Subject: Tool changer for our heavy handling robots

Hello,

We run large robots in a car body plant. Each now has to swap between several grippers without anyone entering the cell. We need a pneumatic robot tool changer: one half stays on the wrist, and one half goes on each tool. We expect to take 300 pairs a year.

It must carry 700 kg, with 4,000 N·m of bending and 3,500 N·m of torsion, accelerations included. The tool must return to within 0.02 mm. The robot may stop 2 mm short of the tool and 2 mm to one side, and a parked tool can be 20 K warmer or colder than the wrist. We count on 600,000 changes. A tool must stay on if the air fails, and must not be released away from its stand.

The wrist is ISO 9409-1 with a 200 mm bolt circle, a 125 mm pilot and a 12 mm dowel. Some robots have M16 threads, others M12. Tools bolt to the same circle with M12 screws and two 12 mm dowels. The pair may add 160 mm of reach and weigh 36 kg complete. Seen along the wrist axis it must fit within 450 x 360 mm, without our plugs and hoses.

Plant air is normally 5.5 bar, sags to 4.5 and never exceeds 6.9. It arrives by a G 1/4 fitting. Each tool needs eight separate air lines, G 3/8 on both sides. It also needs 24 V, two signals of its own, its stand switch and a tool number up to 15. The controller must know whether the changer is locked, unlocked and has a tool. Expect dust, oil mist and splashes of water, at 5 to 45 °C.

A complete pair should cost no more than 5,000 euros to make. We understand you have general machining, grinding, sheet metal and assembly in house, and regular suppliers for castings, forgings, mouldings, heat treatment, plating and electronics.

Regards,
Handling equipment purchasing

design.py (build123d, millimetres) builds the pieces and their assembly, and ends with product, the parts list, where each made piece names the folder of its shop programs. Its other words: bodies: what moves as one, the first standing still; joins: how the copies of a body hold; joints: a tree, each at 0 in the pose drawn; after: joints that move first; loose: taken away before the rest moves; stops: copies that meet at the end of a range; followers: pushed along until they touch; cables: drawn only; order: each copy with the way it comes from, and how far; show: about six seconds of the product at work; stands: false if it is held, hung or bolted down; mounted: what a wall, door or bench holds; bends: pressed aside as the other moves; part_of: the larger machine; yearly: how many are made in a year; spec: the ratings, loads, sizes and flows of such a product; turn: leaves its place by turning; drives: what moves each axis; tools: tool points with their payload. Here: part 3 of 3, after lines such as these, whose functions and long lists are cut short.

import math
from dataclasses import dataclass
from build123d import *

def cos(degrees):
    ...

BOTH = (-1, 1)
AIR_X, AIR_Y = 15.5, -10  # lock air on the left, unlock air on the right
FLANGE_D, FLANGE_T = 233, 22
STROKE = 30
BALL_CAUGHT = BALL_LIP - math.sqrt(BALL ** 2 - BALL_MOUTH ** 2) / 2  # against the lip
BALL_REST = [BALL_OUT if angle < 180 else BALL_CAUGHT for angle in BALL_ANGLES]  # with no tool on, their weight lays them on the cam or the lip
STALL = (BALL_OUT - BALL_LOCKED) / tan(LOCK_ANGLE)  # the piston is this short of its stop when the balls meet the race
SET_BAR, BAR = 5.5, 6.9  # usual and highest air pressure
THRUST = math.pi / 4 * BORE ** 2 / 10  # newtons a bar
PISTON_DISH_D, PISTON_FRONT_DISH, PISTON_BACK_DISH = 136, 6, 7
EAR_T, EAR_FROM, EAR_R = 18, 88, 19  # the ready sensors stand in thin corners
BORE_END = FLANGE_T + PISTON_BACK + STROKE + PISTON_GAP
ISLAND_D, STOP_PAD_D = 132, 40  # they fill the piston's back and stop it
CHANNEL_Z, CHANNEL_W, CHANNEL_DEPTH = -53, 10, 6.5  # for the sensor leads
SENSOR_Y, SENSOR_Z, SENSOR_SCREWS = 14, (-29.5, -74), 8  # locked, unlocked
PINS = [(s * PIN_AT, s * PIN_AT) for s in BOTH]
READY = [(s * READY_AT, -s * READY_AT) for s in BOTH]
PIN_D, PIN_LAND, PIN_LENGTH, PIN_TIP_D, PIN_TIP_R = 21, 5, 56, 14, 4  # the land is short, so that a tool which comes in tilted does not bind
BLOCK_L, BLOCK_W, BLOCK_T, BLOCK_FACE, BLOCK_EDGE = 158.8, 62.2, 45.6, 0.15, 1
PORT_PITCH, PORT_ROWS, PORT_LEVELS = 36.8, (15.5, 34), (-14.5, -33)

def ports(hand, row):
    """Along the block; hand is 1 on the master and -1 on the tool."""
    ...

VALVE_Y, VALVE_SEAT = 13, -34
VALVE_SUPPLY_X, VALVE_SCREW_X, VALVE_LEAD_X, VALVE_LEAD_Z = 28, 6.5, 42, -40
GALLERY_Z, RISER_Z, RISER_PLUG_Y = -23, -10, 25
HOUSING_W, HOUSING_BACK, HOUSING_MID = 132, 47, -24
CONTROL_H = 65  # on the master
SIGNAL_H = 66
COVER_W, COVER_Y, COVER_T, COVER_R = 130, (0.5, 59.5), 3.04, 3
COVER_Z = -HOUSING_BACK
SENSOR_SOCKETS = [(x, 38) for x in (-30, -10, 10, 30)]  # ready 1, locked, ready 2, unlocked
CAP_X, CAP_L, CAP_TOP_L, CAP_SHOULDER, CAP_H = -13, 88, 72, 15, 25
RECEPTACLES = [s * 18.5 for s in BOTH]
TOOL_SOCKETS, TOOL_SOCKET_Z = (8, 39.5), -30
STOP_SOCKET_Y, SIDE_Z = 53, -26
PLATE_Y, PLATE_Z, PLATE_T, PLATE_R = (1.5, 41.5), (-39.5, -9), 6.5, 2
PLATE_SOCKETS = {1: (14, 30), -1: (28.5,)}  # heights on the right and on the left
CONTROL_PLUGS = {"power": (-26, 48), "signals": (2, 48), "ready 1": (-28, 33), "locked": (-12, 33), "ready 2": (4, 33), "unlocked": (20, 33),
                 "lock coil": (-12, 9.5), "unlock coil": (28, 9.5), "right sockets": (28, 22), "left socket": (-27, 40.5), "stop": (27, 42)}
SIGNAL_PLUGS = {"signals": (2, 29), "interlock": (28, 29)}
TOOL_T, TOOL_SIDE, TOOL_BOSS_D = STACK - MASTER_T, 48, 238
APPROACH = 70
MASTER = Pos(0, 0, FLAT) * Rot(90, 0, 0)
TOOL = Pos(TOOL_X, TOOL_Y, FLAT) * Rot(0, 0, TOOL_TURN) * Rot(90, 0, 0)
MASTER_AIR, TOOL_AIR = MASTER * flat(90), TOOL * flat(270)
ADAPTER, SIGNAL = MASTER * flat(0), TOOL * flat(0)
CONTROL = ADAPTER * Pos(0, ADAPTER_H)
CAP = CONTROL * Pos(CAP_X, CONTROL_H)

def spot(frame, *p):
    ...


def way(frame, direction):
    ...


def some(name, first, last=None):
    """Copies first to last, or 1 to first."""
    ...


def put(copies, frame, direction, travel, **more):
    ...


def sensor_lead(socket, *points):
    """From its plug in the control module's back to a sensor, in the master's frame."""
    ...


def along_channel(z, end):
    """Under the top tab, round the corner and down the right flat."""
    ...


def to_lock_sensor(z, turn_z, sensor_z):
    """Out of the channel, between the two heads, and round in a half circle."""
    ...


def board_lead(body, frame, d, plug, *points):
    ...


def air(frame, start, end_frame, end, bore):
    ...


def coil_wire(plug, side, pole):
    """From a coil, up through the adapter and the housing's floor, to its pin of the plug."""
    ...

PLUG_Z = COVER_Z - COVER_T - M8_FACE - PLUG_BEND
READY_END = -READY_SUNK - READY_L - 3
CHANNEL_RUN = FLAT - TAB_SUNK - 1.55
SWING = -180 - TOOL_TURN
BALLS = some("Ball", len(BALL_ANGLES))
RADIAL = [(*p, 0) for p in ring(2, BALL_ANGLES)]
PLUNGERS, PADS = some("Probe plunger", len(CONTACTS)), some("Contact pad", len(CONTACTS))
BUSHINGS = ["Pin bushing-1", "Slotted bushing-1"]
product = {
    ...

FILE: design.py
    # The cam drives all twelve balls out, and the race's cone or mouth pushes them back; no spring acts on them.
    "followers": [{"joint": copy.lower(), "between": [copy, "Cam-1"], "toward": -1} if out[1] > 0 else
                  {"joint": copy.lower(), "between": [copy, "Ball cage-1", "Race-1"], "toward": 1} for copy, out in zip(BALLS, RADIAL)]
                 # Each probe's own spring holds its plunger out, against its pad once the tool is on.
                 + [{"joint": copy.lower(), "between": [copy, pad], "toward": -1} for copy, pad in zip(PLUNGERS, PADS)],
    "bends": [["V-ring-1", "Signal housing-1"], *[[copy, "Tool air block-1"] for copy in some("Port seal", 8)]],
    # The bore gives 11 kN at 5.5 bar, which clamps with 64 kN, and 13.9 kN at 6.9; without air the cam's reverse taper keeps the tool.
    "drives": [{"joint": "lock", "by": ["Master body-1", "Piston-1"], "rated": round(SET_BAR * THRUST), "peak": round(BAR * THRUST), "speed": 60}],
    "tools": [{"on": "Ball cage-1", "at": spot(MASTER, 0, 0, TOOL_T), "payload_kg": 700}],
    # Supply: 24 V DC, 2 A from the robot's controller, through the left receptacle; 0 V returns the same way.
    # One fuse (0.5 A) feeds the sensors and lamps, another (1.5 A) the probes and the spare sockets.
    # Valve coils, 2 W each: the controller's lock and unlock outputs, by the left receptacle, the board and the two coil leads.
    # The side socket carries two loops: the stop circuit, in both coils' return, and the tool stand's switch, in the unlock line.
    # An empty master unlocks through two relays in series, each held shut by one ready sensor's "no tool" output.
    # So a broken lead, a dead sensor or a blown fuse opens that bypass; the relays' second poles report to the controller, which stops on a mismatch.
    # The yellow set-up plug bridges the stop circuit only, so that no tool can be released with it in.
    # Its fifth pin tells the controller that it is in, which then refuses automatic mode; in a cell, a lead to the switches takes its place.
    # Four sensors, 15 mA each: their leads in the channel, the back sockets, the board and the right receptacle.
    # Tool side: the pads take 24 V, a second stand switch, two user lines and the tool number to the signal board and its two sockets.
    "cables": [
        sensor_lead(0, ((-40, 141, PLUG_Z), (-0.9, -1, 0)), ((-56, 131, -66.5), (-1, -0.35, 0.3)), ((-68, 127.8, -59.5), (-1, -0.1, 0.6)), ((-EAR_FROM, CHANNEL_RUN, CHANNEL_Z), "-X"),
                    ((-106, 119, -55), (-0.6, -0.8, 0.1)), ((*READY[0], READY_END - 7), "+Z"), ((*READY[0], READY_END), "+Z")),
        sensor_lead(1, ((26, 138, PLUG_Z), (1, -0.4, 0)), ((50, 129, -66), (1, -0.2, 0.3)), ((62, 127.5, -59), (1, 0, 0.7)), *to_lock_sensor(CHANNEL_Z + 3.2, CHANNEL_Z + 3.5, SENSOR_Z[0])),
        sensor_lead(2, ((38, 141, PLUG_Z), (1, -0.6, 0)), ((56, 131, -66.5), (1, -0.35, 0.3)), ((68, 127.8, -59.5), (1, -0.1, 0.6)), *along_channel(CHANNEL_Z, -EAR_FROM),
                    ((119, -106, -55), (-0.8, -0.6, 0.1)), ((*READY[1], READY_END - 7), "+Z"), ((*READY[1], READY_END), "+Z")),
        sensor_lead(3, ((48, 146, PLUG_Z), (1, -1, 0)), ((63, 133, -66.5), (1, -0.6, 0.3)), ((74, 128.2, -60.5), (1, -0.2, 0.5)), *to_lock_sensor(CHANNEL_Z - 3.2, CHANNEL_Z + 0.2, SENSOR_Z[1])),
        *[board_lead("master", CONTROL, 1.8, CONTROL_PLUGS[plug], ((*at, COVER_Z - COVER_T + 12), "+Z")) for plug, at in zip(("ready 1", "locked", "ready 2", "unlocked"), SENSOR_SOCKETS)],
        *[board_lead("master", CONTROL, 3, CONTROL_PLUGS[plug], ((CAP_X + x, CONTROL_H + CAP_H - 9, HOUSING_MID), "-Y"), ((CAP_X + x, CONTROL_H - 4, -31), "-Y"))
          for plug, x in zip(("power", "signals"), RECEPTACLES)],
        *[coil_wire(plug, side, pole) for plug, side in (("lock coil", -1), ("unlock coil", 1)) for pole in BOTH],
        *[board_lead("master", CONTROL, 1.6, CONTROL_PLUGS[plug], ((s * (HOUSING_W / 2 + PLATE_T - 12), y, SIDE_Z), (-s, 0, 0)), ((s * 46, y, SIDE_Z - 2), (-s, 0, -0.2)))
          for plug, s in (("right sockets", 1), ("left socket", -1)) for y in PLATE_SOCKETS[s]],
        board_lead("master", CONTROL, 1.6, CONTROL_PLUGS["stop"], ((HOUSING_W / 2 - 8, STOP_SOCKET_Y, SIDE_Z), "-X"), ((42, 50, SIDE_Z - 2), (-1, -0.3, -0.2))),
        *[board_lead("tool", SIGNAL, 2.4, SIGNAL_PLUGS[plug], ((x, SIGNAL_H - 10, TOOL_SOCKET_Z), "-Y")) for plug, x in zip(("signals", "interlock"), TOOL_SOCKETS)],
    ],
    "order": [
        {"put": ["Master body-1"]},
        put("Cage dowel-1", MASTER, "+Z", 45),
        put(some("Cross plug", 2), MASTER, "+Y", 15),
        put("Passage plug-1", MASTER, "-Z", 15),
        {"group": "piston", "steps": [{"put": ["Piston-1"]}, put("Cam dowel-1", MASTER, "+Z", 15), put("Piston seal-1", MASTER, "-Z", 20)]},
        put("@piston", MASTER, "+Z", 60),
        put("Flange seal-1", MASTER, "+Z", 50),
        {"group": "cage", "steps": [{"put": ["Ball cage-1"]}, put("Stem seal-1", MASTER, "-Z", 15),
                                    *[{"put": [copy], "path": [way(MASTER, tuple(-35 * v for v in out)), way(MASTER, (0, 0, 45))]} for copy, out in zip(BALLS, RADIAL)]]},
        put("@cage", MASTER, "+Z", 50),
        put(some("Cage screw", 3), MASTER, "+Z", 50),
        put("Cam-1", MASTER, "+Z", 45, aside={copy: way(MASTER, tuple((BALL_CAUGHT - r) * v for v in out)) for copy, out, r in zip(BALLS, RADIAL, BALL_REST) if r < BALL_CAUGHT}),
        put("Cam screw-1", MASTER, "+Z", 65),
        put(some("Alignment pin", 2), MASTER, "+Z", 55),
        put("Pilot boss-1", MASTER, "-Z", 15),
        put(some("Pilot screw", 2), MASTER, "-Z", 25),
        put(some("Ready sensor", 2), MASTER, "-Z", 70),
        put(some("Sensor nut", 2), MASTER, "-Z", 50),
        *[step for name, sensor, seal in zip(("locked sensor", "unlocked sensor"), some("Lock sensor", 2), some("Sensor seal", 2)) for step in (
            {"group": name, "steps": [{"put": [sensor]}, put(seal, MASTER, "-X", 45)]}, put(f"@{name}", MASTER, "+X", 65))],  # the greased ring goes in on its barrel
        put(some("Sensor screw", 4), MASTER, "+X", 25),
        put(some("Cable tab", 3), MASTER, "+X", 10), put(some("Cable tab", 4, 5), MASTER, "+Y", 10),
        put(some("Tab screw", 3), MASTER, "+X", 15), put(some("Top tab screw", 2), MASTER, "+Y", 15),
        {"group": "adapter", "steps": [
            {"put": ["Valve adapter-1"]}, put(some("Ledge dowel", 1, 2), ADAPTER, "+Z", 30),
            put(some("Passage plug", 2, 3), ADAPTER, "+Z", 10), put(some("Passage plug", 4, 5), ADAPTER, "+Y", 15),
            put(some("Port ring", 4), ADAPTER, "-Z", 30), put("Valve-1", ADAPTER, "-Z", 30), put(some("Valve screw", 2), ADAPTER, "-Z", 35), put("Silencer-1", ADAPTER, "-X", 15)]},
        put(some("Port ring", 5, 6), ADAPTER, "+Z", 25),
        put("@adapter", ADAPTER, "+Z", 60),
        put(some("Ledge screw", 3, 4), ADAPTER, "+Z", 35),
        {"group": "control module", "steps": [
            {"put": ["Control housing-1"]}, put(some("Ledge dowel", 3, 4), CONTROL, "+Z", 30), put("Probe block pin-1", CONTROL, "+Z", 15),
            {"group": "probes", "steps": [{"put": ["Probe block-1"]}, *[put(list(unit), CONTROL, "+Z", 25) for unit in zip(some("Spring probe", 10), PLUNGERS)]]},
            put("@probes", CONTROL, "+Z", 25), put("V-ring-1", CONTROL, "+Z", 10),
            put("Control board-1", CONTROL, "-Z", 35), put(some("Board screw", 4), CONTROL, "-Z", 45),
            put("Stop socket-1", CONTROL, "+X", 15),
            put(some("Plate seal", 2), CONTROL, "+X", 10), put("Plate seal-3", CONTROL, "-X", 10),
            put("Right socket plate-1", CONTROL, "+X", 10), put(some("Plate screw", 4), CONTROL, "+X", 15), put(some("M8 socket", 5, 6), CONTROL, "+X", 20), put(some("M8 cap", 2), CONTROL, "+X", 10),
            put("Left socket plate-1", CONTROL, "-X", 10), put(some("Plate screw", 5, 8), CONTROL, "-X", 15), put("M8 socket-7", CONTROL, "-X", 20), put("M8 cap-3", CONTROL, "-X", 10),
            put("Control window gasket-1", CONTROL, "+Y", 10), put("Control window-1", CONTROL, "+Y", 10), put(some("Window screw", 4), CONTROL, "+Y", 20)]},
        put("@control module", CONTROL, "+Z", 70),
        put(some("Ledge screw", 5, 6), CONTROL, "+Z", 35),
        put(some("Corner screw", 4), CONTROL, "+Y", 80),
        {"put": some("Wire seal", 2), "path": [way(CONTROL, (0, 7, 0)), way(CONTROL, (0, 0, -25))]},
        put("Cap gasket-1", CAP, "+Y", 10),
        {"group": "cap", "steps": [{"put": ["Connector cap-1"]}, put(some("Receptacle", 2), CAP, "+Y", 15)]},
        put("@cap", CAP, "+Y", 20),
        put(some("Cap screw", 4), CAP, "+Y", 40),
        put("Cover gasket-1", CONTROL, "-Z", 15),
        {"group": "cover", "steps": [{"put": ["Control cover-1"]}, put(some("M8 socket", 4), CONTROL, "-Z", 20), put(some("Panel nut", 4), CONTROL, "+Z", 15)]},
        put("@cover", CONTROL, "-Z", 25),
        put(some("Cover screw", 4), CONTROL, "-Z", 15),
        put(some("Sensor plug", 4), CONTROL, "-Z", 15),
        put(["Stop plug nut-1", "Stop plug body-1"], CONTROL, "+X", 15),
        {"group": "master air", "steps": [
            {"put": ["Master air block-1"]}, put(some("Block dowel", 2), MASTER_AIR, "-Z", 45),
            put(some("Port seal", 8), MASTER_AIR, "+Z", 15), put(some("Port collar", 8), MASTER_AIR, "+Z", 20)]},
        put("@master air", MASTER_AIR, "+Z", 60),
        put(some("Ledge screw", 2), MASTER_AIR, "+Z", 35),
        {"group": "tool plate", "steps": [
            {"put": ["Tool body-1"]}, put(BUSHINGS, TOOL, "+Z", 30), put(some("Sensor target", 2), TOOL, "+Z", 15),
            put("Race-1", TOOL, "+Z", 30), put(some("Race screw", 12), TOOL, "+Z", 50),
            {"group": "tool air", "steps": [{"put": ["Tool air block-1"]}, put(some("Block dowel", 3, 4), TOOL_AIR, "-Z", 45)]},
            put("@tool air", TOOL_AIR, "+Z", 55), put(some("Ledge screw", 7, 8), TOOL_AIR, "+Z", 35),
            {"group": "signal module", "steps": [
                {"put": ["Signal housing-1"]}, put(some("Ledge dowel", 5, 6), SIGNAL, "+Z", 30), put("Pad block pin-1", SIGNAL, "+Z", 15),
                {"group": "pads", "steps": [{"put": ["Pad block-1"]}, put(some("Contact pad", 10), SIGNAL, "+Z", 25)]},
                put("@pads", SIGNAL, "+Z", 25), put("Signal board-1", SIGNAL, "-Z", 35), put(some("Board screw", 5, 8), SIGNAL, "-Z", 45),
                put(some("M12 socket", 2), SIGNAL, "+Y", 15), put("Signal window gasket-1", SIGNAL, "+Y", 10),
                put("Signal window-1", SIGNAL, "+Y", 10), put(some("Window screw", 5, 8), SIGNAL, "+Y", 20),
                put("Cover gasket-2", SIGNAL, "-Z", 10), put("Signal cover-1", SIGNAL, "-Z", 10), put(some("Cover screw", 5, 8), SIGNAL, "-Z", 15)]},
            put("@signal module", SIGNAL, "+Z", 60), put(some("Ledge screw", 9, 10), SIGNAL, "+Z", 35), put(some("Corner screw", 5, 8), SIGNAL, "+Y", 80)]},
        put("@tool plate", TOOL, "+X", 100),
    ],
    "show": [
        {"move": {"lock": -STROKE, "dock.slide": APPROACH}, "seconds": 0.8},
        {"move": {"dock.turn": SWING}, "seconds": 1.4},
        {"move": {"dock.slide": 0}, "seconds": 1},
        {"move": {"lock": -STALL}, "seconds": 0.8},
        {"move": {"lock": -STROKE}, "seconds": 0.6},
        {"move": {"dock.slide": APPROACH}, "seconds": 0.7},
        {"move": {"dock.turn": 0}, "seconds": 1},
        {"move": {"lock": 0, "dock.slide": 0}, "seconds": 0.7},
    ],
    "spec": {
        "grams": 32300,
        "volts": 24,
        "mates": [["Master body-1", "PCD 200"], ["Tool body-1", "PCD 200"], ["Valve adapter-1", "G1/4"], ["Master air block-1", "G3/8"], ["Tool air block-1", "G3/8"]],
        "loads": [{"in": "Master body-1", "bar": BAR},
                  *[{"on": f"Alignment pin-{k + 1}", "newtons": 12000, "way": way(MASTER, (-s * cos(45), s * cos(45), 0)), "at": spot(MASTER, *p, PIN_LAND / 2)}
                    for k, (s, p) in enumerate(zip(BOTH, PINS))]],  # 3500 Nm of torsion
        "flows": [
            air(ADAPTER, (BLOCK_L / 2 - 2, VALVE_Y, GALLERY_Z), ADAPTER, (VALVE_SUPPLY_X, VALVE_Y, VALVE_SEAT - 3), 4),  # inlet to valve
            air(ADAPTER, (-AIR_X, VALVE_Y, VALVE_SEAT - 3), MASTER, (0, ISLAND_D / 2 + 7, 4 - BORE_END), 4),  # valve to the piston's back
            air(ADAPTER, (AIR_X, VALVE_Y, VALVE_SEAT - 3), MASTER, (0, PISTON_DISH_D / 2 - 15, -FLANGE_T - 3), 0.6),  # valve, past the piston's collar, to its front
            *[air(frame, (ports(hand, 0)[0], BLOCK_W - 2, PORT_LEVELS[0]), frame, (ports(hand, 0)[0], PORT_ROWS[0], -2), 9) for frame, hand in ((MASTER_AIR, 1), (TOOL_AIR, -1))],
        ],
    },
}
